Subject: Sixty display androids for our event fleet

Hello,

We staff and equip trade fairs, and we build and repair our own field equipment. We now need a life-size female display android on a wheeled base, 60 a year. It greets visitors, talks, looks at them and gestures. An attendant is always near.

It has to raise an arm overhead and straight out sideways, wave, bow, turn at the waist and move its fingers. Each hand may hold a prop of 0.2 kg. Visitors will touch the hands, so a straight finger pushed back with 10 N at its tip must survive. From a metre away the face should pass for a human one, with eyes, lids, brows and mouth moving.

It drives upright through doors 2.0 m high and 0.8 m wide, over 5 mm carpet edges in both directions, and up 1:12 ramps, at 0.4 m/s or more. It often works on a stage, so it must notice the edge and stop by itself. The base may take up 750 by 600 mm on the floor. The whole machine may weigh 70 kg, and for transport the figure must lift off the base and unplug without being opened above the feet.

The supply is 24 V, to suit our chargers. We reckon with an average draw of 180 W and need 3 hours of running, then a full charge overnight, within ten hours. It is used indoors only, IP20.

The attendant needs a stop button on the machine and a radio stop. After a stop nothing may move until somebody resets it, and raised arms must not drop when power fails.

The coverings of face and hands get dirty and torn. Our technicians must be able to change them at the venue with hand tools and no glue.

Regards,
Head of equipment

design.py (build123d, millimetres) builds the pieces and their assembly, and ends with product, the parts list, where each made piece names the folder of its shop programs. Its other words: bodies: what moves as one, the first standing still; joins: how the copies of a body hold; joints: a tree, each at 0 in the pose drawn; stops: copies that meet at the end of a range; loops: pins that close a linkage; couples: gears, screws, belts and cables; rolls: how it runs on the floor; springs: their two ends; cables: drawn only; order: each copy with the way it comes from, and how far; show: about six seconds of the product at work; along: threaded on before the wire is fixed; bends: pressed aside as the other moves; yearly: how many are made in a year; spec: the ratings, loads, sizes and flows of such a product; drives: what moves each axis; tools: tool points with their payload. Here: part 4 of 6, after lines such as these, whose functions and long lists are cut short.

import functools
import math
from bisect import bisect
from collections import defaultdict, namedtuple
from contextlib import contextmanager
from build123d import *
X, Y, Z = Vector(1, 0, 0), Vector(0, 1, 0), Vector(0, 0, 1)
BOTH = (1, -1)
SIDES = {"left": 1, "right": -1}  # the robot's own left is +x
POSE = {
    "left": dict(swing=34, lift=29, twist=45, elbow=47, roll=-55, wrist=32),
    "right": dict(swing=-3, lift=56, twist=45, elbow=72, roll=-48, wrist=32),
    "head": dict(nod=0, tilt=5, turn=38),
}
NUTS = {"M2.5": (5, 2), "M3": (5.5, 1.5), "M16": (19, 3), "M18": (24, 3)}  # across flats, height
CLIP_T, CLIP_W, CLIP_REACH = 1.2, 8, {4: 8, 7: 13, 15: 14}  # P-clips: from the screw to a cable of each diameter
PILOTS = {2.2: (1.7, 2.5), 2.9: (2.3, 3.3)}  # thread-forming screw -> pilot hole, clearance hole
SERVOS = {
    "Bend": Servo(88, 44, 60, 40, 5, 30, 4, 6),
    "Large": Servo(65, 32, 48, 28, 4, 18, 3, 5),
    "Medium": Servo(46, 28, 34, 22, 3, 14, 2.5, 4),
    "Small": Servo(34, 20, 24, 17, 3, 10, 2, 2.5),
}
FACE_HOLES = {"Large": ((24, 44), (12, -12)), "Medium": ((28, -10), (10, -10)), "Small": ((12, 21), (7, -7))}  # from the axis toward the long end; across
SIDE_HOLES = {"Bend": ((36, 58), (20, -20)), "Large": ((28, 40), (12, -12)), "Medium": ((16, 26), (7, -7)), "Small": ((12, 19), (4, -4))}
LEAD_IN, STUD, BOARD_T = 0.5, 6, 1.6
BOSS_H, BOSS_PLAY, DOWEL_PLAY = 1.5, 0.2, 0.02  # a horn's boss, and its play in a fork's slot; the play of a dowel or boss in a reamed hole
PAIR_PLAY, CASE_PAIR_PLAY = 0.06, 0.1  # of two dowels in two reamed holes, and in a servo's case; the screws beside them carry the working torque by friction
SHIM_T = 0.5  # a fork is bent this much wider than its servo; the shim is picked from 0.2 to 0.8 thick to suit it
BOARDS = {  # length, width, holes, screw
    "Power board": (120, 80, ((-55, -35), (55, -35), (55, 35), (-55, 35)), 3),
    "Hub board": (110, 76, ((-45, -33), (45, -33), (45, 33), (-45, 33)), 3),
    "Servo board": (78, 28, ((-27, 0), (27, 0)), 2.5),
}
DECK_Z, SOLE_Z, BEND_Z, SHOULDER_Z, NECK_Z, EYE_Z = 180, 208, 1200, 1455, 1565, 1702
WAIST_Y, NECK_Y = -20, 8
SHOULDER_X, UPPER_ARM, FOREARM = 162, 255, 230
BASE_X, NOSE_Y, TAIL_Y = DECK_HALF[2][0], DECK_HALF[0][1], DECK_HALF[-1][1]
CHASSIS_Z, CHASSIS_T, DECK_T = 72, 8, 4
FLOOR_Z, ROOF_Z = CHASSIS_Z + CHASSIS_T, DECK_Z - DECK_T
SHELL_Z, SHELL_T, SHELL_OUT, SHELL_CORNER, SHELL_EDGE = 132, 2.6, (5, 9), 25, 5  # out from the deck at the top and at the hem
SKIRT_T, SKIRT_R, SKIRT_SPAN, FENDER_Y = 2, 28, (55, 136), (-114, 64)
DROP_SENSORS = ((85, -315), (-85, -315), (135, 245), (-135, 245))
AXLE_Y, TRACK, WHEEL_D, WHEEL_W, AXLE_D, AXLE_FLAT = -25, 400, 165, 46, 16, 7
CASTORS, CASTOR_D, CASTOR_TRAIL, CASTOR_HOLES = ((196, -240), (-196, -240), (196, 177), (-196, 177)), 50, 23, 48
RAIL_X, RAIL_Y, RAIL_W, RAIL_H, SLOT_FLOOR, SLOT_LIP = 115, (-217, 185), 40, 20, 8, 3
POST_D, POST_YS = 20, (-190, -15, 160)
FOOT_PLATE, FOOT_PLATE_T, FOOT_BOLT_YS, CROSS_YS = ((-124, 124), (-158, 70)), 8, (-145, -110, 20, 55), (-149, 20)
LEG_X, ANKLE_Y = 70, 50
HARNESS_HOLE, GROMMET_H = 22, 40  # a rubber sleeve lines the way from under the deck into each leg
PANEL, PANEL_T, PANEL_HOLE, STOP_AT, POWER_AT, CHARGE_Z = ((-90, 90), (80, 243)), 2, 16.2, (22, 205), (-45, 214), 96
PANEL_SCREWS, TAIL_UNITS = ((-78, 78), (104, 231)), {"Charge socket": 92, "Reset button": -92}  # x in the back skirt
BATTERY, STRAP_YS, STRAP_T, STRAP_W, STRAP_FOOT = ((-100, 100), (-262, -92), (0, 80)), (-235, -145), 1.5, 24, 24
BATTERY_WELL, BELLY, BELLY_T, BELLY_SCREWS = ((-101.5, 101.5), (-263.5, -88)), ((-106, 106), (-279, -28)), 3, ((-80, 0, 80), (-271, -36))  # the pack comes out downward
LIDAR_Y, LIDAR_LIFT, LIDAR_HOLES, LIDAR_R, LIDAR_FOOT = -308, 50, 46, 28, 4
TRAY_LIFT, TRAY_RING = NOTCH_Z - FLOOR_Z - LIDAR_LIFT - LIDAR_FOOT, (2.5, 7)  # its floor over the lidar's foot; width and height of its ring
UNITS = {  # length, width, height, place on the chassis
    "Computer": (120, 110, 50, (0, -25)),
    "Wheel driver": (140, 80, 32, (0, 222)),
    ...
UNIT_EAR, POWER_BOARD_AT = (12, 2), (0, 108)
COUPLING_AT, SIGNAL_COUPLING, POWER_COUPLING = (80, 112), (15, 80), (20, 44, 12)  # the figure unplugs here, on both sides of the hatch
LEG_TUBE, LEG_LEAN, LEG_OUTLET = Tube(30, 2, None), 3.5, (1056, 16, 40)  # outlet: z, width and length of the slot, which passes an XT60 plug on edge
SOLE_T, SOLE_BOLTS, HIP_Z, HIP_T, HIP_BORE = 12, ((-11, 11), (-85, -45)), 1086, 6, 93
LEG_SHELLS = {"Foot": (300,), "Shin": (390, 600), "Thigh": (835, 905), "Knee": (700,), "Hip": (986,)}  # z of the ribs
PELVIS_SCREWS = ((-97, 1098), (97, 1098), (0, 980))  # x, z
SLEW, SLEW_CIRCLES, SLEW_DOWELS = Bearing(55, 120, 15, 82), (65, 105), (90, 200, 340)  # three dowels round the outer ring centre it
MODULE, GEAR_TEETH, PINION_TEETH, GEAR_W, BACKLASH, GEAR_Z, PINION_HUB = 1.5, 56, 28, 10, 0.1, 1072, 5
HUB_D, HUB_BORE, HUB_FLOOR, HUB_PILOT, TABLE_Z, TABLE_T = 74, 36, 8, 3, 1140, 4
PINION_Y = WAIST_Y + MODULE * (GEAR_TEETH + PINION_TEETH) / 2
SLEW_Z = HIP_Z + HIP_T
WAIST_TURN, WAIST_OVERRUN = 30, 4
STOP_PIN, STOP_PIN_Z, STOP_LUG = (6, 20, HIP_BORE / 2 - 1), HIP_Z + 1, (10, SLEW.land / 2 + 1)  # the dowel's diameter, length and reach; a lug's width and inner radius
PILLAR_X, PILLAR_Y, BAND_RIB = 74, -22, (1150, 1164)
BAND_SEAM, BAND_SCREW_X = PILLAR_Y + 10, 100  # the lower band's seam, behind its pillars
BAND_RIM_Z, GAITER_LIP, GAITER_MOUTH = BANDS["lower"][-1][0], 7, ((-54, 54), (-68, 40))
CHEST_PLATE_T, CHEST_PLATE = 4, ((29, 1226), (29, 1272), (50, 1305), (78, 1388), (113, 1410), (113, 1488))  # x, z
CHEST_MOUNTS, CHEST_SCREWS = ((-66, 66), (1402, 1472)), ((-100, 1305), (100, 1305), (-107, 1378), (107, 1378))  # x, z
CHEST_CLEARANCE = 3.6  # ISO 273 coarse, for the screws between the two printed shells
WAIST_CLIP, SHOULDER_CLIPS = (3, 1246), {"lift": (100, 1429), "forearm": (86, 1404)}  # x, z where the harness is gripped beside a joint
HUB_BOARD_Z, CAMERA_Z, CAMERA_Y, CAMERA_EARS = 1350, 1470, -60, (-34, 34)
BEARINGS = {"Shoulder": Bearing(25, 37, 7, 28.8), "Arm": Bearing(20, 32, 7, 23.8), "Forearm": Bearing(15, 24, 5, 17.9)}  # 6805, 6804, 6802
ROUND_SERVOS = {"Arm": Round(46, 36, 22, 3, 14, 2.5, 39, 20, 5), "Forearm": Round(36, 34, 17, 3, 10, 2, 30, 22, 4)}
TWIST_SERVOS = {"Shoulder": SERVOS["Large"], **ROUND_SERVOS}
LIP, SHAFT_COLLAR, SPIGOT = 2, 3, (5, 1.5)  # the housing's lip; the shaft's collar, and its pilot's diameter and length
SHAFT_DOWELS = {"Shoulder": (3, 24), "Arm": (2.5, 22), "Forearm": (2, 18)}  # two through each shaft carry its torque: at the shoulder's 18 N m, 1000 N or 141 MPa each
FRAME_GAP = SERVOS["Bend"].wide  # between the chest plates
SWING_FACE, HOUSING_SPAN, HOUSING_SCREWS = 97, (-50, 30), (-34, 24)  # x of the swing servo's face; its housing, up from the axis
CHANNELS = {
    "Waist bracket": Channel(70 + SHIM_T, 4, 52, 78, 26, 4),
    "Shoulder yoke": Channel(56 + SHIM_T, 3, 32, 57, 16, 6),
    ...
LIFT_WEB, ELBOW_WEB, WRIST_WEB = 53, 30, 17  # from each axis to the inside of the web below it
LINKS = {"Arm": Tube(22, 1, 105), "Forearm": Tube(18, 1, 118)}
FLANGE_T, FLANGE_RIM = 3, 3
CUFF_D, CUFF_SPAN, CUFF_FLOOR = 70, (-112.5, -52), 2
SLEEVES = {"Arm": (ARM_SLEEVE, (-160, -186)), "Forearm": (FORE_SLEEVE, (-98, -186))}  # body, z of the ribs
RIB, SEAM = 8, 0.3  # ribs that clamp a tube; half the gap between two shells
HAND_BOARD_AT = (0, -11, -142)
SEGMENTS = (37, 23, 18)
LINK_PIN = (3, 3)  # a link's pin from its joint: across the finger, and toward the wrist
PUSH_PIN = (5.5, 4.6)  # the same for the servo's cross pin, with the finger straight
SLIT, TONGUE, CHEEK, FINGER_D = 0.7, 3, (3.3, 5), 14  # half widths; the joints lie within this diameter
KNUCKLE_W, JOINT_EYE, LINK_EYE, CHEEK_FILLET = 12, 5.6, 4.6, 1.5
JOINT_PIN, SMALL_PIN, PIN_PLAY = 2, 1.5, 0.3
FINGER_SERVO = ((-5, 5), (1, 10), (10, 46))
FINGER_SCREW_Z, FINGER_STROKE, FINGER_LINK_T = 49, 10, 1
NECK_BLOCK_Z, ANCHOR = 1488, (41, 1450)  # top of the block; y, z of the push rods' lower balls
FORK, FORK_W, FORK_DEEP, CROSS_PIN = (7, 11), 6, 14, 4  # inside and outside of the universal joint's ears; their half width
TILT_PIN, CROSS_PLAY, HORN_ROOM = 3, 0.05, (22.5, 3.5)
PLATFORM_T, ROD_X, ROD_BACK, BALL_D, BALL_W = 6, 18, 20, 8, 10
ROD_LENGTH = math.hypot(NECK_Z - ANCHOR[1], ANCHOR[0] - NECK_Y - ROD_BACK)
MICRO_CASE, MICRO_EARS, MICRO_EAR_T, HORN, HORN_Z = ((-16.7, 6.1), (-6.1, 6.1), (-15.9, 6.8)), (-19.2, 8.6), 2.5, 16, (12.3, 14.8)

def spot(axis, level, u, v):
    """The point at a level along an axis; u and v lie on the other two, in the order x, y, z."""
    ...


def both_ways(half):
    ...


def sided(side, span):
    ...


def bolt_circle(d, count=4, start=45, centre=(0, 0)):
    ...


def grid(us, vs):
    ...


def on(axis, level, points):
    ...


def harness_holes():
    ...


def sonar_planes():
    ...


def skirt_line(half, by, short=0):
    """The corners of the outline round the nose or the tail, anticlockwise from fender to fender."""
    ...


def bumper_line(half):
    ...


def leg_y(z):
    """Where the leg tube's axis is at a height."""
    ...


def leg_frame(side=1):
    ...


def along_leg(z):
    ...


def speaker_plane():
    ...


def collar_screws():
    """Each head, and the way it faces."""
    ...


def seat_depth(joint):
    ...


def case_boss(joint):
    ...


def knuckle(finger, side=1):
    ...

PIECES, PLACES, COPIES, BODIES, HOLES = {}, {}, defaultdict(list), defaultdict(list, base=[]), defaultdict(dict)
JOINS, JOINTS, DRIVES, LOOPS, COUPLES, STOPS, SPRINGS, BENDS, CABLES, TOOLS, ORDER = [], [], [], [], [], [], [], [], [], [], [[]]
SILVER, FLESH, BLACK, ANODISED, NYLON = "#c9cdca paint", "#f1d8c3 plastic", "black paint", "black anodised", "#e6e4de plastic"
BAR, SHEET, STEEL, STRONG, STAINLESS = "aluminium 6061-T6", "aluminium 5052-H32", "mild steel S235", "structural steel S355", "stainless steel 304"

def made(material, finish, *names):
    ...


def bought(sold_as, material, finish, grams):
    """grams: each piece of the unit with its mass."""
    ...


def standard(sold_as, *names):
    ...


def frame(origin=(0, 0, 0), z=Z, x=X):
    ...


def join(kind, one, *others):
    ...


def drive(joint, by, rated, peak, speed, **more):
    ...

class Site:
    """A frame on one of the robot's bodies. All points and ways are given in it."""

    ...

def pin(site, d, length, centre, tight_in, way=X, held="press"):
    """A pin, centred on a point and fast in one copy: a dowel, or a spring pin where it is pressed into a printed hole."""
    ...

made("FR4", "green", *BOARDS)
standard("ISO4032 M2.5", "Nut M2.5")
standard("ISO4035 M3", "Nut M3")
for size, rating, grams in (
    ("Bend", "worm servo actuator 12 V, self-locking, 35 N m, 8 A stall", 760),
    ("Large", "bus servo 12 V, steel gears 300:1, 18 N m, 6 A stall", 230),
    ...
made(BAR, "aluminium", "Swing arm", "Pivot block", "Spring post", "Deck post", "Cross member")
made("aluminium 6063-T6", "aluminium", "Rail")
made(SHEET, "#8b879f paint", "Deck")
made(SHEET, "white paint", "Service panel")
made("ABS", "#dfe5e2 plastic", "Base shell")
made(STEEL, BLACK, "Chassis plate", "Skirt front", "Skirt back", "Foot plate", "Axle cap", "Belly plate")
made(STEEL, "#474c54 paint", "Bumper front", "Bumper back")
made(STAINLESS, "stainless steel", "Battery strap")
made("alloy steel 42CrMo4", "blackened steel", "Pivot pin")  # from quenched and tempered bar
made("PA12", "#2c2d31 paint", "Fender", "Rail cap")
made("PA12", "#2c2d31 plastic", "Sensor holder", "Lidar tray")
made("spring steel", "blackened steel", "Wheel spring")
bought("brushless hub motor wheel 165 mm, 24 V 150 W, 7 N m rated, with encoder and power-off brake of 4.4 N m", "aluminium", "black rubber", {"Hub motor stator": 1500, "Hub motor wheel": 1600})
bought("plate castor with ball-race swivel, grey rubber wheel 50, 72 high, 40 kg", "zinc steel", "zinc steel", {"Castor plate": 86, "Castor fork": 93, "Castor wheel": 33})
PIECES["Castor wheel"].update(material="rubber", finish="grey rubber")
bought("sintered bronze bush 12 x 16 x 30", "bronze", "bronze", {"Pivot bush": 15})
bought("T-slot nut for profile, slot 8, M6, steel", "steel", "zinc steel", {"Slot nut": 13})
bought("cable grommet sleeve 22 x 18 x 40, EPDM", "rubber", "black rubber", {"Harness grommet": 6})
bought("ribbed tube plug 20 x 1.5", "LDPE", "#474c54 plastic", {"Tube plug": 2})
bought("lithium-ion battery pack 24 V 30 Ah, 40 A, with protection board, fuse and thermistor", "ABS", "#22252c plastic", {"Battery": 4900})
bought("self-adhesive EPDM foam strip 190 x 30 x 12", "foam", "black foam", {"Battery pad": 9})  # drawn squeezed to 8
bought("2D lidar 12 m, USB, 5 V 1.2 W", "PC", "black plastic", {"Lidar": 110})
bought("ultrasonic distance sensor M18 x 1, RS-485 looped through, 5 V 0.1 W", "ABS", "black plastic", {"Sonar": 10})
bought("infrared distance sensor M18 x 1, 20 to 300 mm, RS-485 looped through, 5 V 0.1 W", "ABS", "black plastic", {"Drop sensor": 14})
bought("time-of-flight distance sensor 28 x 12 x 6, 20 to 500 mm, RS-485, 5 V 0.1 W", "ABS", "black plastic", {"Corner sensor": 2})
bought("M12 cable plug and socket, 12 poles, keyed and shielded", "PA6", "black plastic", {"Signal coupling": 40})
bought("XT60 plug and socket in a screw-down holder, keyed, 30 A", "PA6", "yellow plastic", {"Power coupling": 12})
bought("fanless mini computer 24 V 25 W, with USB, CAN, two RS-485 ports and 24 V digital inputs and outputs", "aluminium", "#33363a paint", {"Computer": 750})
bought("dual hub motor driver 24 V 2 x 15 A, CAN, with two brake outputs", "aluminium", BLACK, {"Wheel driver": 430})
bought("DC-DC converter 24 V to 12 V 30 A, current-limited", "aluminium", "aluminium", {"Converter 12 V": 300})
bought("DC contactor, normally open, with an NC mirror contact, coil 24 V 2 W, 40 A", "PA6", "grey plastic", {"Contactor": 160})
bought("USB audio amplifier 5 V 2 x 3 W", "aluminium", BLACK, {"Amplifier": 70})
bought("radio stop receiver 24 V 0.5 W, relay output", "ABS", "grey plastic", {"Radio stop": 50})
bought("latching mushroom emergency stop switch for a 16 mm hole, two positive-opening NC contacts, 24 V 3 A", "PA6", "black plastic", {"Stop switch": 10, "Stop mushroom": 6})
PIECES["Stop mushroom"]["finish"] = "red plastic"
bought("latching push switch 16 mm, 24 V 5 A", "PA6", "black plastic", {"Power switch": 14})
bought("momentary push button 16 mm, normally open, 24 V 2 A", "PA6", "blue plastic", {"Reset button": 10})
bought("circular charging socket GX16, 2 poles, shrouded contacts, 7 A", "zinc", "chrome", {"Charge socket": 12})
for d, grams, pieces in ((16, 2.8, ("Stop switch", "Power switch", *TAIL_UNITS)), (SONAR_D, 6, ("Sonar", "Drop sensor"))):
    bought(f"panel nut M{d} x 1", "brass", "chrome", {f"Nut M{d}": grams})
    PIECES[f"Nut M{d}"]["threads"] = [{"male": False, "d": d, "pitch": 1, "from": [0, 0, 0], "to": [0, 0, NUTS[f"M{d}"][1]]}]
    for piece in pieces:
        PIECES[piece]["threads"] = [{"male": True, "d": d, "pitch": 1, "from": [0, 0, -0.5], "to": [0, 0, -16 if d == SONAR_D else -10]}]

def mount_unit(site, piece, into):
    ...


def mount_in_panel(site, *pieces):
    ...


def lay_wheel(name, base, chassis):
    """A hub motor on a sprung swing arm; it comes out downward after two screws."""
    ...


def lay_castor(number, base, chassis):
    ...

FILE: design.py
def lay_base(base):
    chassis, floor = base.put("Chassis plate", at=Pos(0, 0, CHASSIS_Z)), base * Pos(0, 0, FLOOR_Z)
    wheels = [lay_wheel(name, base, chassis) for name in SIDES] + [lay_castor(k + 1, base, chassis) for k in range(len(CASTORS))]

    # Supply and electronics
    for y in STRAP_YS:
        strap = floor.put("Battery strap", Z, 100, Pos(0, y, 0))
        floor.screws("ISO7380 M4x10", on("z", STRAP_T, grid(both_ways(BATTERY[0][1] + 15), (y,))), Z, {strap: STRAP_T}, chassis)
    for piece, (*_, at) in UNITS.items():
        mount_unit(floor * Pos(*at), piece, chassis)
    lay_battery(base, chassis)
    power, signal = (floor * Pos(s * COUPLING_AT[0], COUPLING_AT[1]) for s in BOTH)
    ears = on("z", UNIT_EAR[1], grid(both_ways(POWER_COUPLING[0] / 2 + 3.5), (-9,)))
    power.screws("ISO7380 M3x8", ears, Z, {power.put("Power coupling", Z): UNIT_EAR[1]}, chassis)
    with signal.group("signal coupling", Z):
        coupling = signal.put("Signal coupling", at=frame(Z * (SIGNAL_COUPLING[0] / 2 + CLIP_T), Y))
        clip = signal.put_clip(SIGNAL_COUPLING[0], Y, SIGNAL_COUPLING[1])
    signal.clip(SIGNAL_COUPLING[0], chassis, clip)
    join("clamp", clip, coupling)
    for p in DROP_SENSORS:
        base.put("Drop sensor", -Z, 35, frame((*p, CHASSIS_Z), -Z))
        floor.put("Nut M18", Z, 25, Pos(*p))
    (floor * Pos(*POWER_BOARD_AT)).board("Power board", 8, chassis)
    nose, holes = floor * Pos(0, LIDAR_Y, LIDAR_LIFT), grid(*[both_ways(LIDAR_HOLES / 2)] * 2)  # front and back by turns
    legs = nose.standoffs(3, LIDAR_LIFT, on("z", -LIDAR_LIFT, holes), Z, chassis)
    lidar = nose.put("Lidar", Z)
    nose.screws("ISO7380 M3x8", on("z", LIDAR_FOOT, holes[::2]), Z, {lidar: LIDAR_FOOT}, legs[::2])
    nose.screws("ISO7380 M3x16", on("z", LIDAR_FOOT + TRAY_LIFT, holes[1::2]), Z, {base.put("Lidar tray", Z, 50): TRAY_LIFT, lidar: LIDAR_FOOT}, legs[1::2])
    feet = grid(both_ways(RAIL_X), POST_YS)
    posts = [floor.put("Deck post", Z, 20, Pos(*p), also=k > 0) for k, p in enumerate(feet)]
    base.screws("ISO4762 M6x25", on("z", CHASSIS_Z, feet), -Z, {chassis: CHASSIS_T}, posts)

    # Skirts with their stitch-welded bumpers, and fenders
    edge_z = CHASSIS_Z + CHASSIS_T / 2
    for half, way in (("front", -Y), ("back", Y)):
        with base.group(f"{half} skirt", way, 250):
            skirt = base.put(f"Skirt {half}")
            bumper = base.put(f"Bumper {half}", Z)
            join("weld", skirt, bumper)
            join("press", bumper, *(base.put("Tube plug", -way, 15, frame(bumper_line(half)[k], -way)) for k in (0, -1)))
            if half == "back":
                for piece, x in TAIL_UNITS.items():
                    mount_in_panel(base * frame((x, TAIL_Y + SKIRT_T, CHARGE_Z), Y), piece)
        corners = on("z", edge_z, skirt_line(half, SKIRT_T))
        middle = len(corners) // 2
        for k, shares in ((middle - 2, (0.5,)), (middle - 1, (0.1, 0.35, 0.65, 0.9)), (middle, (0.5,))):
            along = corners[k + 1] - corners[k]
            base.screws("ISO7380 M4x10", [corners[k] + along * share for share in shares], along.normalized().cross(Z), {skirt: SKIRT_T}, chassis)
    for s in BOTH:
        flank = base * frame((s * BASE_X, AXLE_Y, 0), Z, X * s)
        flank.screws("ISO4762 M4x12", on("x", 4, grid(both_ways(62), (edge_z,))), X, {flank.put("Fender", X): 4}, chassis, sink=21)

    # Cover
    with base.group("cover", Z, 80):
        deck = base.put("Deck", at=Pos(0, 0, ROOF_Z))
        shell = base.put("Base shell", -Z)
        base.screws("ISO7380 M3x6", on("z", ROOF_Z - SHELL_T, grid(both_ways(205), (-250, -120, 70, 190))), -Z, {shell: SHELL_T}, deck)
        for seat in (base * Location(p) for p in sonar_planes()):
            seat.put("Sonar", Z, 25)
            seat.put("Nut M18", -Z, 20, Pos(0, 0, -SHELL_T - NUTS["M18"][1]))
        panel = base.put("Service panel", Z, 20, Pos(0, 0, DECK_Z))
        base.screws("ISO7380 M4x6", on("z", DECK_Z + PANEL_T, grid(*PANEL_SCREWS)), Z, {panel: PANEL_T}, deck)
        mount_in_panel(base * Pos(*STOP_AT, DECK_Z + PANEL_T), "Stop switch", "Stop mushroom")
        mount_in_panel(base * Pos(*POWER_AT, DECK_Z + PANEL_T), "Power switch")

    # Rails and foot plate
    nuts, top = [], DECK_Z + RAIL_H
    for k, x in enumerate(both_ways(RAIL_X)):
        rail = base.put("Rail", Z, 20, frame((x, RAIL_Y[1], DECK_Z), -Y))
        nuts += [base.put("Slot nut", -Y, 300, Pos(x, y, top - SLOT_LIP - 6), also=y > FOOT_BOLT_YS[0]) for y in FOOT_BOLT_YS]
        base.screws("ISO4762 M6x25", on("z", DECK_Z + SLOT_FLOOR, grid((x,), POST_YS)), Z, {rail: SLOT_FLOOR, deck: DECK_T}, posts[3 * k :], sink=RAIL_H - SLOT_FLOOR)
        join("glue", rail, *(base.put("Rail cap", Y * s, 15, frame((x, y, DECK_Z), Y * s, X * -s)) for s, y in zip((-1, 1), RAIL_Y)))
    members = [base.put("Cross member", Z, 30, Pos(0, y, DECK_Z)) for y in CROSS_YS]
    foot_plate = base.put("Foot plate", Z, 20, Pos(0, 0, top))
    base.screws("ISO7380 M6x18", on("z", SOLE_Z, grid(both_ways(RAIL_X), FOOT_BOLT_YS)), Z, {foot_plate: FOOT_PLATE_T, None: SLOT_LIP}, nuts, depth=6)
    base.screws("ISO7380 M5x16", on("z", SOLE_Z, grid(both_ways(20), CROSS_YS)), Z, {foot_plate: FOOT_PLATE_T}, members * 2)
    join("press", foot_plate, *(base.put("Harness grommet", Z, GROMMET_H, Pos(*p, ROOF_Z - 2)) for p, _ in harness_holes()))
    return foot_plate, wheels


def lay_battery(base, chassis):
    """The pack goes in from below and is plugged in while the base is open; the belly plate's foam presses it up into its straps. It is charged in place.
    For a new pack the lead is pulled from the power board under the hatch, the base goes on blocks, and the pack is lowered on its plate with its plug on."""
    base.put("Battery", -Z, 100, Pos(0, 0, FLOOR_Z))
    with base.group("belly", -Z, 30):
        belly = base.put("Belly plate", at=Pos(0, 0, CHASSIS_Z - BELLY_T))
        join("glue", belly, *(base.put("Battery pad", Z, 10, Pos(0, y, CHASSIS_Z)) for y in STRAP_YS))
    base.screws("ISO7380 M5x10", on("z", CHASSIS_Z - BELLY_T, grid(*BELLY_SCREWS)), -Z, {belly: BELLY_T}, chassis)


made(STEEL, BLACK, "Leg tube", "Hip plate")
made(STRONG, BLACK, "Sole plate")
bought("oval cable grommet with two lips for a slot of 16 x 40, opening 13 x 37, EPDM", "rubber", "black rubber", {"Outlet grommet": 2})
made("PA12", SILVER, *(f"{part} {half} {side}" for part in LEG_SHELLS for half in ("front", "back") for side in SIDES))
made("PA12", "#a2a6a5 paint", *(f"Hip {half} {side}" for half in ("front", "back") for side in SIDES))
made("PA12", SILVER, "Pelvis front", "Pelvis back", "Chest front", "Chest back", "Collar", "Lower band front", "Lower band back")
made("silicone", "#c9cdca plastic", "Waist gaiter")  # Shore A 50, with silver pigment
made("PA12", "#6fbdf0 plastic", "Chest window")
made("aluminium 7075-T6", "aluminium", "Waist gear")
made("steel C45", "blackened steel", "Waist pinion")
made(BAR, ANODISED, "Waist hub")
made(BAR, BLACK, "Turntable", "Waist servo plate", "Breast plate", "Spine plate")
made(STAINLESS, "stainless steel", "Waist bracket")
standard("INSERT M3x4", "Insert")  # knurled, and pressed in hot
bought("cross-roller slewing ring RU85, sealed, bore 55, outside 120, 15 wide", "bearing steel", "ground steel", {"Waist bearing outer": 631, "Waist bearing inner": 369})
bought("full-range speaker, 36 across, 17 deep, 4 ohm, 3 W", "steel", "black plastic", {"Loudspeaker": 25})
bought("LED module 14 mm, blue, 12 V 0.3 W", "PC", "white plastic", {"Chest lamp": 2})
bought("USB camera module 1920 x 1080 with a pinhole lens of 90 degrees and a microphone, 5 V 1 W", "FR4", "black plastic", {"Camera": 8})


def lay_legs(base, foot_plate):
    """The MIG-welded leg frame; its hip plate is faced, reamed and tapped after welding."""
    with base.group("leg frame", Z):
        hip = base.put("Hip plate", at=Pos(0, 0, HIP_Z))
        tubes = [base.put("Leg tube", -Z, 20, leg_frame(s)) for s in BOTH]
        soles = [base.put("Sole plate", -Z, 20, Pos(s * LEG_X, ANKLE_Y, SOLE_Z)) for s in BOTH]
    for s, column, sole in zip(BOTH, tubes, soles):
        join("weld", column, hip, sole)
        outlet = base * leg_frame(s) * frame((0, 5.5 - LEG_TUBE.d / 2, along_leg(LEG_OUTLET[0])), -Y)
        join("press", column, outlet.put("Outlet grommet", Z, 10))
        (base * Pos(s * LEG_X, ANKLE_Y, SOLE_Z)).screws("ISO4762 M8x20", on("z", SOLE_T, grid(*SOLE_BOLTS)), Z, {sole: SOLE_T}, foot_plate)
    return hip, tubes


def lay_leg_shells(base, hip, tubes):
    def close(front, back, spots):
        base.screws("TAPPING 2.9x13", [(x, leg_y(z) + 4, z) for x, z in spots], Y, {back: 4}, front, sink=85)

    halves = base.put("Pelvis front", -Y, 120), base.put("Pelvis back", Y, 120)
    close(*halves, PELVIS_SCREWS)
    join("clamp", tubes[0], *halves)
    for (side, s), column in zip(SIDES.items(), tubes):
        for part, heights in LEG_SHELLS.items():
            if part == "Hip":
                seat = speaker_plane()
                at, way = (Vector(s * v.X, v.Y, v.Z) for v in (seat.origin, seat.z_dir))
                with base.group(f"{side} hip panel", -Y, 120):
                    front = base.put(f"Hip front {side}")
                    join("glue", front, base.put("Loudspeaker", -way, 20, frame(at, way, Z)))
            else:
                front = base.put(f"{part} front {side}", -Y + Z * (0.3 if part == "Foot" else 0), 120)
            back = base.put(f"{part} back {side}", Y, 120)
            close(front, back, grid((s * LEG_X - 20.5, s * LEG_X + 20.5), heights))
            join("clamp", column, front, back)


def lay_waist(base, hip):
    large, bracket_t = SERVOS["Large"], CHANNELS["Waist bracket"].sheet
    fixed = base * Pos(0, WAIST_Y, 0)
    waist = base.joint("waist turn", (0, WAIST_Y, SLEW_Z + SLEW.wide / 2), Z, both_ways(WAIST_TURN)) * Pos(0, 0, -SLEW_Z - SLEW.wide / 2)
    fixed.dowels(4, 12, [Vector(SLEW.outside / 2 + 2 + DOWEL_PLAY, 0, HIP_Z).rotate(Axis.Z, angle) for angle in SLEW_DOWELS], Z, hip, (0, HIP_T))
    outer, inner = fixed.put("Waist bearing outer", Z, 30, Pos(0, 0, SLEW_Z)), waist.put("Waist bearing inner", at=Pos(0, 0, SLEW_Z), also=True)
    fixed.screws("ISO4762 M5x16", on("z", SLEW_Z + 9.6, bolt_circle(SLEW_CIRCLES[1], 8, 0)), Z, {outer: 9.6}, hip, sink=5.4)
    with waist.group("waist gear", -Z, 30):
        gear, (d, long, reach) = waist.put("Waist gear", at=Pos(0, 0, GEAR_Z)), STOP_PIN
        waist.dowels(d, long, [Vector(0, long - reach, STOP_PIN_Z)], -Y, gear, (0, long - reach + HUB_D / 2))
    waist.screws("ISO7380 M5x25", on("z", GEAR_Z, bolt_circle(SLEW_CIRCLES[0], 4, 22.5)), -Z, {gear: SLEW_Z - GEAR_Z}, None)

    # The servo and its pinion hang under the hip plate. Dowels and the horn's boss hold the gears' centres within 0.21; their backlash allows 0.27
    face_z = GEAR_Z - PINION_HUB - large.proud
    face, feet = base * Pos(0, PINION_Y, face_z), grid(both_ways(40), (-7, 13))
    pinion = face.joint("waist pinion", (0, 0, 0), Z)
    guides, drop = grid(both_ways(40), (3,)), HIP_Z + HIP_T - face_z
    face.dowels(4, 30, on("z", drop, guides), -Z, hip, (0, HIP_T))
    posts = face.standoffs(4, 20, on("z", HIP_Z - face_z, feet), -Z, hip)
    with base.group("waist drive", -Z, 40):
        mount, (alongs, acrosses) = face.put("Waist servo plate"), FACE_HOLES["Large"]
        between, keys = grid(acrosses, (-sum(alongs) / 2,)), bolt_circle(large.circle, 2, 90)
        face.dowels(3, 6, on("z", 3, between), -Z, mount, (0, 3))
        servo = face.servo("Large", frame((0, 0, -large.high / 2), Z, Y), pinion, -Z)
        face.dowel_holes(3, on("z", 0, between), -Z, 4, servo[0], CASE_PAIR_PLAY)
        face.dowel_holes(4, on("z", 3, guides), -Z, 3, mount)
        face.screws("ISO7380 M3x8", on("z", 3, grid(acrosses, sided(-1, alongs))), Z, {mount: 3}, servo[0])
        with pinion.group("waist pinion", Z, 20):
            small = pinion.put("Waist pinion", at=Pos(0, 0, GEAR_Z - face_z) * Rot(0, 0, 180 / PINION_TEETH))
            pinion.dowels(3, 18, on("z", large.proud - 3, keys), Z, small, (3, 3 + PINION_HUB + GEAR_W))
        pinion.dowel_holes(large.boss, [Z * large.proud], Z, PINION_HUB + GEAR_W, small)
        pinion.dowel_holes(3, on("z", large.proud, keys), -Z, 4, servo[1])
        pinion.screws("ISO7380 M3x20", on("z", GEAR_Z + GEAR_W - face_z, bolt_circle(large.circle)), Z, {small: GEAR_W + PINION_HUB}, servo[1])
    face.screws("ISO7380 M4x10", on("z", 0, feet), -Z, {mount: 3}, posts)
    COUPLES.append({"follows": pinion.body, "drive": waist.body, "ratio": -GEAR_TEETH / PINION_TEETH, "between": [small, gear]})
    drive(waist, servo, 17, 34, 30)

    top = SLEW_Z + SLEW.wide
    hub = waist.put("Waist hub", Z, 20, Pos(0, 0, top))
    waist.screws("ISO4762 M5x16", on("z", top + HUB_FLOOR, bolt_circle(SLEW_CIRCLES[0], 8, 22.5)), Z, {hub: HUB_FLOOR}, inner, sink=TABLE_Z - top - HUB_FLOOR, depth=SLEW.wide)
    table, web_z = waist.put("Turntable", Z, 20, Pos(0, 0, TABLE_Z)), TABLE_Z + TABLE_T + bracket_t
    bracket = waist.put("Waist bracket", Z, 20, Pos(0, 0, web_z))
    waist.screws("ISO7380 M5x16", on("z", web_z, bolt_circle(50)), Z, {bracket: bracket_t, table: TABLE_T}, hub)

    waist = Site(waist.body)
    bend, axis = waist.joint("waist bend", (0, 0, BEND_Z), X, (-5, 20)), waist * Pos(0, 0, BEND_Z)
    servo = bend.servo("Bend", frame(z=X, x=-Z), axis, Z, 60)
    horn_screws(axis, "Bend", "ISO7380 M4x12", "x", bracket, servo[1], 6, 0)
    drive(bend, servo, 20, 35, 20, brake=True)  # it has no brake: its worm locks itself
    return waist, Site(bend.body), servo[0], table


def lay_chest_frame(chest, bend_case):
    """Two plates with the bend servo, both swing units and the neck's block between them."""
    face = FRAME_GAP / 2 + CHEST_PLATE_T

    def screw_plate(copy, s):
        alongs, acrosses = SIDE_HOLES["Bend"]
        spots = [(p, bend_case) for p in grid(acrosses, [BEND_Z + z for z in alongs])] + [((x, NECK_BLOCK_Z - 10), neck_block) for x in both_ways(15)]
        for side, unit in zip(BOTH, swings.values()):
            spots += [((side * (SWING_FACE + 8), SHOULDER_Z + z), unit[1]) for z in HOUSING_SCREWS]
        chest.screws("ISO7380 M4x10", on("y", s * face, [p for p, _ in spots]), Y * s, {copy: CHEST_PLATE_T}, [into for _, into in spots])

    with chest.group("spine", Y):
        spine = chest.put("Spine plate", at=frame((0, face, 0), -Y))
        anchor = chest.put("Neck anchor", Y, 20, Pos(0, face, ANCHOR[1]))
        chest.screws("ISO7380 M4x10", on("y", FRAME_GAP / 2, grid(both_ways(7), ANCHOR[1:])), -Y, {spine: CHEST_PLATE_T}, anchor)
    chest.path(Y, Z * 60)
    swings = {name: swing_unit(name, chest) for name in SIDES}
    with chest.group("neck post", -Y):
        neck_block = chest.put("Neck block", at=Pos(0, 0, NECK_BLOCK_Z))
        post = chest.put("Neck post", Z, 20, Pos(0, NECK_Y, NECK_Z))
        chest.screws("ISO4762 M4x30", on("z", NECK_BLOCK_Z - 20, grid(both_ways(5.5), (NECK_Y,))), -Z, {neck_block: 20}, post)
    screw_plate(spine, 1)
    breast = chest.put("Breast plate", -Y, 30, frame((0, -FRAME_GAP / 2, 0), -Y))
    screw_plate(breast, -1)
    (chest * frame((0, face, HUB_BOARD_Z), Y, -X)).board("Hub board", 8, spine)
    (chest * frame((WAIST_CLIP[0], face, WAIST_CLIP[1]), Y)).clip(7, spine)
    for s, (x, z) in grid(BOTH, SHOULDER_CLIPS.values()):
        (chest * frame((s * x, -face, z), -Y, -Z)).clip(4, breast)
    return swings, spine, (neck_block, post, anchor)


def lay_bands(waist, table):
    """The lower band's front stands on two pillars, and its back is screwed to it. The gaiter is stretched over the chest's frame and snapped onto their rim."""
    seat = TABLE_Z + TABLE_T + 4
    front = waist.put("Lower band front")
    waist.path(Z * 2, -Y * 140)
    waist.screws("ISO4762 M4x8", on("z", seat, grid(both_ways(PILLAR_X), (PILLAR_Y,))), Z, {front: 4}, table, sink=BAND_RIM_Z - seat)
    back = waist.put("Lower band back", Y, 110)
    waist.screws("TAPPING 2.2x9.5", on("y", BAND_SEAM + 4, grid(both_ways(BAND_SCREW_X), (sum(BAND_RIB) / 2,))), Y, {back: 4}, front, sink=60)
    join("snap", waist.put("Waist gaiter", Z, 420), front, back)

def lay_chest_shells(chest, spine):
    with chest.group("chest front", -Y, 140):
        front = chest.put("Chest front")
        window = chest.put("Chest window", Y, 20)
        join("glue", window, front, chest.put("Chest lamp", Y, 20, frame((0, -97, 1349), Y)))
        camera = chest.put("Camera", Y, 20, frame((0, CAMERA_Y, CAMERA_Z), -Y))
        chest.screws("TAPPING 2.2x6.5", on("y", CAMERA_Y, grid(CAMERA_EARS, (CAMERA_Z,))), Y, {camera: 2}, front)
        for k, p in enumerate(on("y", -SEAM, CHEST_SCREWS)):
            join("press", front, chest.put("Insert", Y, 10, frame(p, Y), also=k > 0))
            chest.drill(front, p, -Y, 4, 7, "pilot")
    back = chest.put("Chest back", Y, 100)
    chest.screws("ISO4762 M4x8", on("y", FRAME_GAP / 2 + CHEST_PLATE_T + 4, grid(*CHEST_MOUNTS)), Y, {back: 4}, spine, sink=55)
    chest.screws("ISO4762 M3x8", on("y", 3.5, CHEST_SCREWS), Y, {back: 3.5 + SEAM}, None, sink=60)
    for p in on("y", 3.5, CHEST_SCREWS):
        chest.drill(back, p, -Y, CHEST_CLEARANCE, 3.5 + SEAM, "coarse")
    collar = chest.put("Collar", Z, 140)
    for head, way in collar_screws():
        chest.screws("TAPPING 2.2x9.5", [head], way, {collar: 1}, front if head.Y < 0 else back, sink=12)
        chest.drill(collar, head, -way, PILOTS[2.2][1], 12, "clear")


made(BAR, ANODISED, "Shoulder housing", "Arm housing", "Forearm housing")
made(BAR, "aluminium", *(f"{joint} {piece}" for joint in BEARINGS for piece in ("shaft", "spacer")))
made(STRONG, BLACK, "Shoulder yoke", "Lift cradle", "Elbow yoke")  # they bear their servos' stall torque
made(SHEET, BLACK, "Wrist yoke")
made(STAINLESS, "stainless steel", *(f"{fork} shim" for fork in CHANNELS))
made(STAINLESS, BLACK, "Elbow cradle", "Wrist cradle", "Arm tube", "Forearm tube", "Arm flange", "Forearm flange")
made("PA12", SILVER, "Shoulder cap", "Shoulder cuff", *(f"{joint} sleeve {half}" for joint in SLEEVES for half in ("front", "back")))
for joint, number in zip(BEARINGS, (6805, 6804, 6802)):
    standard(f"BEARING {number}", f"{joint} bearing inner", f"{joint} bearing outer")
for joint, rating, grams in (("Arm", "46 mm, 5 N m, 2.5 A stall", 140), ("Forearm", "36 mm, 1.5 N m, 1 A stall", 75)):
    bought(f"planetary bus servo 12 V with a centring boss, {rating}, RS-485, 12-bit magnetic encoder", "aluminium", BLACK, {f"{joint} twist servo case": grams - 12, f"{joint} twist servo output": 12})


def shaft_length(joint):
    return 2 * BEARINGS[joint].wide + SHAFT_COLLAR


def shaft_dowels(joint, level):
    """Points on both dowels, at a level over the horn."""
    servo = TWIST_SERVOS[joint]
    return on("z", servo.proud + level, bolt_circle(servo.circle, 2, 0))


def bearing_unit(joint, fixed, turning, output):
    """Housing, two bearings, spacer and shaft; z runs outward from the servo's face.
    The shaft sits on the horn's boss, and so centres the housing before its screws are tightened; a round servo's case has a boss for the housing as well."""
    servo, (d, length) = TWIST_SERVOS[joint], SHAFT_DOWELS[joint]
    out = (length - shaft_length(joint)) / 2
    with fixed.group(f"{turning.body} bearings", Z, 40):
        housing = fixed.put(f"{joint} housing")
        for k in (1, 0):
            seat = Pos(0, 0, servo.proud + k * BEARINGS[joint].wide)
            join("press", housing, fixed.put(f"{joint} bearing outer", -Z, 25, seat))
            turning.put(f"{joint} bearing inner", at=seat, also=True)
        fixed.put(f"{joint} spacer", -Z, 10, Pos(0, 0, case_boss(joint)))
        shaft = turning.put(f"{joint} shaft", Z, 25, Pos(0, 0, servo.proud))
        join("press", shaft, *COPIES[f"{joint} bearing inner"][-2:])
        turning.dowels(d, length, shaft_dowels(joint, -out), Z, shaft, (out, length - out))
    turning.dowel_holes(d, shaft_dowels(joint, 0), -Z, out + 0.5, output)
    turning.dowel_holes(servo.boss, [Z * servo.proud], Z, 2 * BOSS_H, shaft)
    return housing, shaft


def twist_link(joint, turning, shaft, output, cradle_piece, screw):
    """The TIG-welded tube that a twist servo turns; z runs outward from the servo's face."""
    s, long = ROUND_SERVOS[joint], shaft_length(joint)
    top = s.proud + long + FLANGE_T
    with turning.group(f"{turning.body} link", Z):
        flange = turning.put(f"{joint} flange", at=Pos(0, 0, top - FLANGE_T))
        pipe = turning.put(f"{joint} tube", Z, 20, Pos(0, 0, top))
        cradle = turning.put(cradle_piece, Z, 20, Pos(0, 0, top + LINKS[joint].long + CHANNELS[cradle_piece].sheet))
    join("weld", pipe, flange, cradle)
    turning.dowel_holes(SHAFT_DOWELS[joint][0], shaft_dowels(joint, long), Z, FLANGE_T, flange)
    turning.screws(screw, on("z", top, bolt_circle(s.circle)), Z, {flange: FLANGE_T, shaft: long}, output)
    ORDER[-1][-1]["travel"] = LINKS[joint].long + 60
    return pipe, cradle


def fork_screws(site, screw, axis, level, spots, fork, into):
    """A fork's shim, and the screws through both legs into the servo's faces at that level along the axis."""
    sheet = CHANNELS[fork.rpartition("-")[0]].sheet
    shim, shim_side = site.shim(fork, sum(on(axis, 0, spots), Vector()) / len(spots))
    for s in BOTH:
        way = spot(axis, s, 0, 0)
        through = {fork: sheet, shim: SHIM_T} if site.way(way).dot(shim_side) > 0 else {fork: sheet}
        site.screws(screw, on(axis, s * (level + sum(through.values())), spots), way, through, into)


def side_screws(site, size, screw, axis, toward, cradle, case):
    """Into a servo's sides; axis is square to them, and toward is the sign of z at its long end."""
    alongs, acrosses = SIDE_HOLES[size]
    fork_screws(site, screw, axis, SERVOS[size].wide / 2, grid(acrosses, sided(toward, alongs)), cradle, case)


def horn_screws(site, size, screw, axis, yoke, output, count=4, start=45):
    servo = SERVOS[size]
    fork_screws(site, screw, axis, servo.high / 2 + servo.proud, bolt_circle(servo.circle, count, start), yoke, output)


def close_sleeve(joint, site, pipe, front):
    back = site.put(f"{joint} sleeve back", Y)
    heads = on("y", 3.5 - SEAM, grid(both_ways(LINKS[joint].d / 2 + 5), SLEEVES[joint][1]))
    site.screws("TAPPING 2.2x9.5", heads, Y, {back: 3.5}, front, sink=35)
    join("clamp", pipe, front, back)


def swing_unit(name, chest):
    """The swing servo with its bearings, between the chest plates."""
    s, large = SIDES[name], SERVOS["Large"]
    swing = chest.joint(f"{name} swing", (s * SHOULDER_X, 0, SHOULDER_Z), -X, (-30, 175), POSE[name]["swing"])
    face, horn = chest * frame((s * SWING_FACE, 0, SHOULDER_Z), X * s, Z), swing * frame((s * (SWING_FACE - SHOULDER_X), 0, 0), X * s, Z)
    with chest.group(f"{name} swing unit", -Y):
        case, output = face.servo("Large", Pos(0, 0, -large.high / 2), horn, None)
        housing, shaft = bearing_unit("Shoulder", face, horn, output)
        alongs, acrosses = FACE_HOLES["Large"]
        face.screws("ISO4762 M3x20", on("z", 15, grid(sided(-1, alongs), acrosses)), Z, {housing: 15}, case, sink=5)
    drive(swing, (case, output), 9, 18, 60)
    return swing, housing, shaft, output


def arm_clip(side):
    """On the lift servo's back, at its free lower hole: where the forearm's cable is gripped, slanting down into the cuff."""
    (_, along), (across, _) = FACE_HOLES["Large"]
    reach = Vector(-side, 0, -1).normalized()
    return frame(Vector(-side * across, SERVOS["Large"].high / 2, -along) + reach * CLIP_REACH[4], Y, reach)


def lay_arm(name, swing, shaft, swing_output):
    s, pose, sheet = SIDES[name], POSE[name], {piece: size.sheet for piece, size in CHANNELS.items()}
    lift = swing.joint(f"{name} lift", (0, 0, 0), Y * -s, (0, 95), pose["lift"])
    twist_z = -LIFT_WEB - sheet["Lift cradle"] - ROUND_SERVOS["Arm"].long
    twist = lift.joint(f"{name} twist", (0, 0, twist_z - 10), Z * -s, (-80, 80), pose["twist"]) * Pos(0, 0, 10 - twist_z)
    elbow = twist.joint(f"{name} elbow", (0, 0, -UPPER_ARM), -X, (0, 110), pose["elbow"])
    roll_z = -ELBOW_WEB - sheet["Elbow yoke"] - ROUND_SERVOS["Forearm"].long
    roll = elbow.joint(f"{name} roll", (0, 0, roll_z - 8), Z * -s, (-90, 90), pose["roll"]) * Pos(0, 0, 8 - roll_z) * Rot(0, 0, -90 * s)
    wrist = roll.joint(f"{name} wrist", (0, 0, -FOREARM), -X, (-35, 35), pose["wrist"])
    outward = lift * Rot(0, 0, 90 - 90 * s)

    # Shoulder
    web = CHANNELS["Shoulder yoke"].corner - CHANNELS["Shoulder yoke"].leg
    yoke = swing.put("Shoulder yoke", X * s, 20, frame((s * web, 0, 0), X * s, Y))
    ends = on("x", s * web, grid((0,), both_ways(SERVOS["Large"].circle / 2)))
    swing.dowel_holes(SHAFT_DOWELS["Shoulder"][0], ends, X * -s, sheet["Shoulder yoke"], yoke)
    swing.screws("ISO7380 M3x25", on("x", s * web, bolt_circle(SERVOS["Large"].circle)), X * s, {yoke: sheet["Shoulder yoke"], shaft: shaft_length("Shoulder")}, swing_output)
    face, horn = lift * frame((0, 0, twist_z), -Z, -X), twist * frame((0, 0, twist_z), -Z, Y)
    with swing.group(f"{name} shoulder", X * s):
        twister = face.put("Arm twist servo case"), horn.put("Arm twist servo output", also=True)
        cradle = lift.put("Lift cradle", Z, 20, Pos(0, 0, -LIFT_WEB))
        lift.screws("ISO7380 M3x8", on("z", -LIFT_WEB, bolt_circle(ROUND_SERVOS["Arm"].rear)), Z, {cradle: sheet["Lift cradle"]}, twister[0])
        lifter = lift.servo("Large", frame(z=Y, x=Z), swing, Z)
        side_screws(lift, "Large", "ISO7380 M3x8", "x", -1, cradle, lifter[0])
        (lift * arm_clip(s)).clip(4, lifter[0])
        housing, arm_shaft = bearing_unit("Arm", face, horn, twister[1])
        high, circle = seat_depth("Arm") + LIP, ROUND_SERVOS["Arm"].front
        face.screws("ISO4762 M2.5x25", on("z", high, bolt_circle(circle)), Z, {housing: high}, twister[0])  # metal on metal at 1.2 kN each: the joint stays shut to 41 N m
        lift.screws("ISO7380 M2.5x6", on("z", CUFF_SPAN[0], bolt_circle(circle, start=0)), -Z, {outward.put("Shoulder cuff", -Z, 70): CUFF_FLOOR}, housing)
    horn_screws(swing, "Large", "ISO7380 M3x10", "y", yoke, lifter[1])
    cap = outward.put("Shoulder cap", X, 70)
    for k in BOTH:
        heads = on("y", k * (SERVOS["Large"].high / 2 + 3), grid(FACE_HOLES["Large"][1][:1], sided(-1, FACE_HOLES["Large"][0])))
        outward.screws("ISO4762 M3x8", heads, Y * k, {cap: 3}, lifter[0], sink=14)

    # Upper arm and elbow
    arm_tube, cradle = twist_link("Arm", horn, arm_shaft, twister[1], "Elbow cradle", "ISO4762 M2.5x25")
    axis = twist * Pos(0, 0, -UPPER_ARM)
    bender = axis.servo("Medium", frame(z=X, x=-Z), elbow, -Z)
    side_screws(axis, "Medium", "ISO7380 M2.5x6", "y", 1, cradle, bender[0])
    face, horn = elbow * frame((0, 0, roll_z), -Z, -X), roll * frame((0, 0, roll_z), -Z, Y)
    with elbow.group(f"{name} forearm drive", -Z):
        roller = face.put("Forearm twist servo case"), horn.put("Forearm twist servo output", also=True)
        yoke = elbow.put("Elbow yoke", Z, 20, Pos(0, 0, -ELBOW_WEB))
        elbow.screws("ISO7380 M2.5x6", on("z", -ELBOW_WEB, bolt_circle(ROUND_SERVOS["Forearm"].rear)), Z, {yoke: sheet["Elbow yoke"]}, roller[0])
        housing, fore_shaft = bearing_unit("Forearm", face, horn, roller[1])
        high = seat_depth("Forearm") + LIP
        face.screws("ISO4762 M2x20", on("z", high, bolt_circle(ROUND_SERVOS["Forearm"].front)), Z, {housing: high}, roller[0])
    horn_screws(elbow, "Medium", "ISO7380 M2.5x8", "x", yoke, bender[1])
    close_sleeve("Arm", twist, arm_tube, twist.put("Arm sleeve front", -Y))

    # Forearm and wrist
    fore_tube, cradle = twist_link("Forearm", horn, fore_shaft, roller[1], "Wrist cradle", "ISO4762 M2x20")
    axis = roll * Pos(0, 0, -FOREARM)
    ring = axis.put("Cuff ring", -Z)
    waver = axis.servo("Small", frame(z=X, x=-Z), wrist, -Z)
    side_screws(axis, "Small", "ISO7045 M2x5", "y", 1, cradle, waver[0])
    (_, along), acrosses = FACE_HOLES["Small"]
    axis.screws("ISO7045 M2x5", on("x", SERVOS["Small"].high / 2 + 2, grid(acrosses, (along,))), X, {ring: 2}, waver[0], sink=10)
    fingers = lay_hand(name, wrist, waver[1])
    with roll.group(f"{name} forearm front", -Y, 30):
        front = roll.put("Forearm sleeve front")
        roll.put("Servo board", Y, 30, frame(HAND_BOARD_AT, -Y, Z))
        heads = [Vector(HAND_BOARD_AT) + Z * z for z, _ in BOARDS["Servo board"][2]]
        roll.screws("TAPPING 2.2x6.5", heads, Y, {None: BOARD_T}, front)
    close_sleeve("Forearm", roll, fore_tube, front)

    drive(lift, lifter, 9, 18, 60)
    drive(twist, twister, 2.5, 5, 90)
    drive(elbow, bender, 3, 6, 90)
    drive(roll, roller, 0.7, 1.5, 120)
    drive(wrist, waver, 0.7, 1.5, 120)
    return dict(lift=lift, twist=twist, elbow=elbow, roll=roll, wrist=wrist, fingers=fingers)


made("PA12", "#55585c plastic", "Palm left", "Palm right", "First segment", "Second segment", "Third segment", "Thumb tip", "Cuff ring")
made(STAINLESS, "stainless steel", "Long finger link", "Short finger link")
made("silicone", FLESH, "Hand skin left", "Hand skin right")  # platinum-cure, Shore A 10; such skins are cast, and here pressed
bought("micro linear servo actuator 6 V, back-drivable lead screw and potentiometer, stroke 10, 40 N, 0.4 A", "aluminium", "aluminium", {"Finger servo case": 15, "Finger servo rod": 2})


def lay_finger(name, root, palm, way):
    """One finger with its servo; root lies at the knuckle, and the pins come from way."""
    (across, up), (first, second, _) = LINK_PIN, SEGMENTS
    flat, wide, narrow = frame((-FINGER_LINK_T / 2, 0, 0), X, Y), 2 * CHEEK[1], 2 * TONGUE
    one = root.joint(name, (0, 0, 0), -X, (0, 80))
    push = root.joint(f"{name} rod", (0, PUSH_PIN[0], 20), -Z, kind="slide") * Pos(0, -PUSH_PIN[0], -20)
    two = one.joint(f"{name} second", (0, 0, -first), -X)
    link = root.joint(f"{name} long link", (0, -across, up), -X) * Pos(0, across, -up)
    servo = root.put("Finger servo case", Y, 15), push.put("Finger servo rod", also=True)
    root.screws("TAPPING 2.2x6.5", [(0, FINGER_SERVO[1][0] + 2, FINGER_SCREW_Z)], Y, {servo[0]: 2}, palm)
    link.put("Long finger link", -Y, 15, flat)
    pin(root, SMALL_PIN, narrow, (0, -across, up), palm, way)
    bones = [one.put("First segment", -Z, 45)]
    pin(one, JOINT_PIN, KNUCKLE_W, (0, 0, 0), bones[0], way)
    pin(push, SMALL_PIN, KNUCKLE_W, (0, *PUSH_PIN), servo[1], way)
    bones.append(two.put("Thumb tip" if "thumb" in name else "Second segment", -Z, 15))
    pin(one, JOINT_PIN, wide, (0, 0, -first), bones[0], way)
    pin(two, SMALL_PIN, narrow, (0, across, up), bones[1], way)
    one.loop(push, (0, *PUSH_PIN), type="slot", along=one.way((0, *PUSH_PIN)))
    two.loop(link, (0, across, up))
    if "thumb" not in name:
        three = two.joint(f"{name} third", (0, 0, -second), -X)
        link = one.joint(f"{name} short link", (0, -across, up - first), -X) * Pos(0, across, -up)
        link.put("Short finger link", -Y, 15, flat)
        pin(one, SMALL_PIN, wide, (0, -across, up - first), bones[0], way)
        bones.append(three.put("Third segment", -Z, 15))
        pin(three, JOINT_PIN, wide, (0, 0, 0), bones[2], way)
        pin(three, SMALL_PIN, wide, (0, across, up), bones[2], way)
        three.loop(link, (0, across, up))
    STOPS.append({"joint": one.body, "at": 0, "between": [bones[0], palm]})
    drive(one, servo, 0.11, 0.22, 80)  # 20 N rated on a lever of 5.5; beyond its stall force the servo gives way, and the finger folds or straightens


def lay_hand(name, wrist, output):
    s, sheet = SIDES[name], CHANNELS["Wrist yoke"].sheet
    roots = {finger: wrist * knuckle(finger, s) for finger in ("thumb", "middle", "index", "ring", "little")}
    with wrist.group(f"{name} hand", -Z):
        palm = wrist.put(f"Palm {name}")
        for finger, root in roots.items():
            lay_finger(f"{name} {finger}", root, palm, X * (-s if finger in ("ring", "little") else s))
        yoke = wrist.put("Wrist yoke", Z, 20, Pos(0, 0, -WRIST_WEB))
        wrist.screws("TAPPING 2.2x6.5", on("z", -WRIST_WEB, grid(both_ways(8), both_ways(4))), Z, {yoke: sheet}, palm)
    horn_screws(wrist, "Small", "ISO7045 M2x5", "x", yoke, output)
    wrist.put(f"Hand skin {name}", -Z, 200)  # pulled on like a glove, and over the cuff ring; it bends with fingers and wrist, but is listed on the palm's body alone
    TOOLS.append({"on": palm, "at": wrist.point((0, -15, -80)), "payload_kg": 0.2})
    return roots


made(BAR, "aluminium", "Neck block", "Neck post", "Neck platform", "Neck anchor", "Head base", "Head spacer")
made("brass C360", "brass", "Neck cross", "Link bush", "Cradle bush", "Lid bush")
made(SHEET, "aluminium", "Head plate left", "Head plate right")
made(STAINLESS, "stainless steel", "Lid link", "Tilt link", "Tie bar")
made("PA12", NYLON, "Eye bracket", "Eye cradle", "Lid carrier", "Face lever left", "Face lever right", "Jaw", "Skull front", "Skull back")
made("resin", "white plastic", "Eyeball", "Teeth")
made("resin", "#2a1a12 plastic", "Iris")
made("PA12", "#e9cbb4 paint", "Eyelid left", "Eyelid right")
made("silicone", FLESH, "Face skin")  # platinum-cure, Shore A 10; such skins are cast, and here pressed
bought("linear servo actuator 12 V, lead screw, stroke 27, 78 N, 0.8 A, RS-485, with ball ends", "aluminium", BLACK, {"Neck servo case": 48, "Neck servo rod": 7, "Neck servo ball": 1.5})
bought("digital micro servo 6 V with metal gears and a tapped aluminium horn of 16 mm, 0.2 N m, 0.5 A stall", "PA6", "black plastic", {"Micro servo case": 12.7, "Micro servo horn": 1})
PIECES["Micro servo horn"].update(material="aluminium", finish="aluminium")
bought("short-thread shoulder bolt, shoulder 4 by 6, thread M3 by 4", "steel", "blackened steel", {"Jaw pivot": 1.7})
PIECES["Jaw pivot"]["threads"] = [{"male": True, "d": 3, "pitch": 0.5, "from": [0, 0, 0], "to": [0, 0, -4]}]
bought("wig of synthetic hair on an elastic cap, dressed in a bun", "fabric", "#1d1714 fabric", {"Wig": 140})
bought("fabric flower on a hair clip", "fabric", "#0e0e12 fabric", {"Hair ornament": 15})
bought("synthetic eyebrow hair, for a pair", "fabric", "#7a6252 fabric", {"Eyebrow left": 0.1, "Eyebrow right": 0.1})


def lay_neck(chest, neck_block, post, anchor):
    pose, medium = POSE["head"], SERVOS["Medium"]
    centre = chest * Pos(0, NECK_Y, NECK_Z)
    nod = centre.joint("neck nod", (0, 0, 0), X, (-20, 20), pose["nod"])
    tilt = nod.joint("neck tilt", (0, 0, 0), Y, (-15, 15), pose["tilt"])
    middle = FORK_DEEP + PLATFORM_T + medium.high / 2
    turn = tilt.joint("head turn", (0, 0, middle), Z, (-45, 45), pose["turn"])
    with centre.group("neck platform", Z):
        platform = tilt.put("Neck platform")
        servo = (tilt * Pos(0, 0, middle)).servo("Medium", frame(x=-Y), turn, Z)
        alongs, acrosses = FACE_HOLES["Medium"]
        tilt.screws("ISO4762 M2.5x10", on("z", FORK_DEEP, grid(acrosses, alongs)), -Z, {platform: PLATFORM_T}, servo[0])
        tilt.drill(platform, Z * (FORK_DEEP + PLATFORM_T), -Z, medium.boss + 1, PLATFORM_T, "clear")
        nod.put("Neck cross", -Z, 20)
        for y in (7, -7):
            pin(tilt, TILT_PIN, 8, (0, y, 0), platform, -Y)
            ORDER[-1][-1]["travel"] = 25
    pin(centre, CROSS_PIN, 2 * FORK[1], (0, 0, 0), post)
    pushers = []
    for name, s in SIDES.items():
        low, high = Vector(s * ROD_X, *ANCHOR), tilt.point((s * ROD_X, ROD_BACK, 0))
        line = (high - low).normalized()
        along = frame(low, line, X - line * line.X)
        case = (chest * along).joint(f"{name} neck servo", (0, 0, 0), Z, kind="ball")
        pusher = case.joint(f"{name} neck rod", (0, 0, 70), Z, kind="slide")
        pushers.append((case.put("Neck servo case", X * s, 20), pusher.put("Neck servo rod", at=Pos(0, 0, (high - low).length - ROD_LENGTH - 70), also=True)))
        chest.put("Neck servo ball", at=frame(low, X, Y), also=True)
        tilt.put("Neck servo ball", at=frame((s * ROD_X, ROD_BACK, 0), X, Y), also=True)
        chest.screws("ISO4762 M3x16", [low + X * (s * BALL_W / 2)], X * s, {None: BALL_W}, anchor)
        tilt.screws("ISO4762 M3x16", [(s * (ROD_X + BALL_W / 2), ROD_BACK, 0)], X * s, {None: BALL_W}, platform)
        tilt.loop(pusher, (s * ROD_X, ROD_BACK, 0), type="ball")
    drive(nod, pushers[0], 1.5, 3.1, 60, **{"with": tilt.body})  # 2 x 78 N on a lever of 20
    drive(tilt, pushers[1], 1.4, 2.8, 60, **{"with": nod.body})  # both actuators move both axes; one is named for each
    drive(turn, servo, 3, 6, 90)
    return tilt, turn * Pos(0, 0, EYE_Z - NECK_Z - middle), servo[1]


def micro_servo(seat, name, into, angle=0, span=None, screw="ISO7045 M2x5"):
    """A micro servo with its ears on the seat's z = 0; its horn is a body of its own."""
    horn = seat.joint(name, (0, 0, HORN_Z[0]), Z, span) * Pos(0, 0, -HORN_Z[0]) * Rot(0, 0, angle)
    case = seat.put("Micro servo case", Z, 25)
    seat.screws(screw, on("z", MICRO_EAR_T, grid(MICRO_EARS, (0,))), Z, {case: MICRO_EAR_T}, into)
    return horn, (case, horn.put("Micro servo horn", Z, 15))
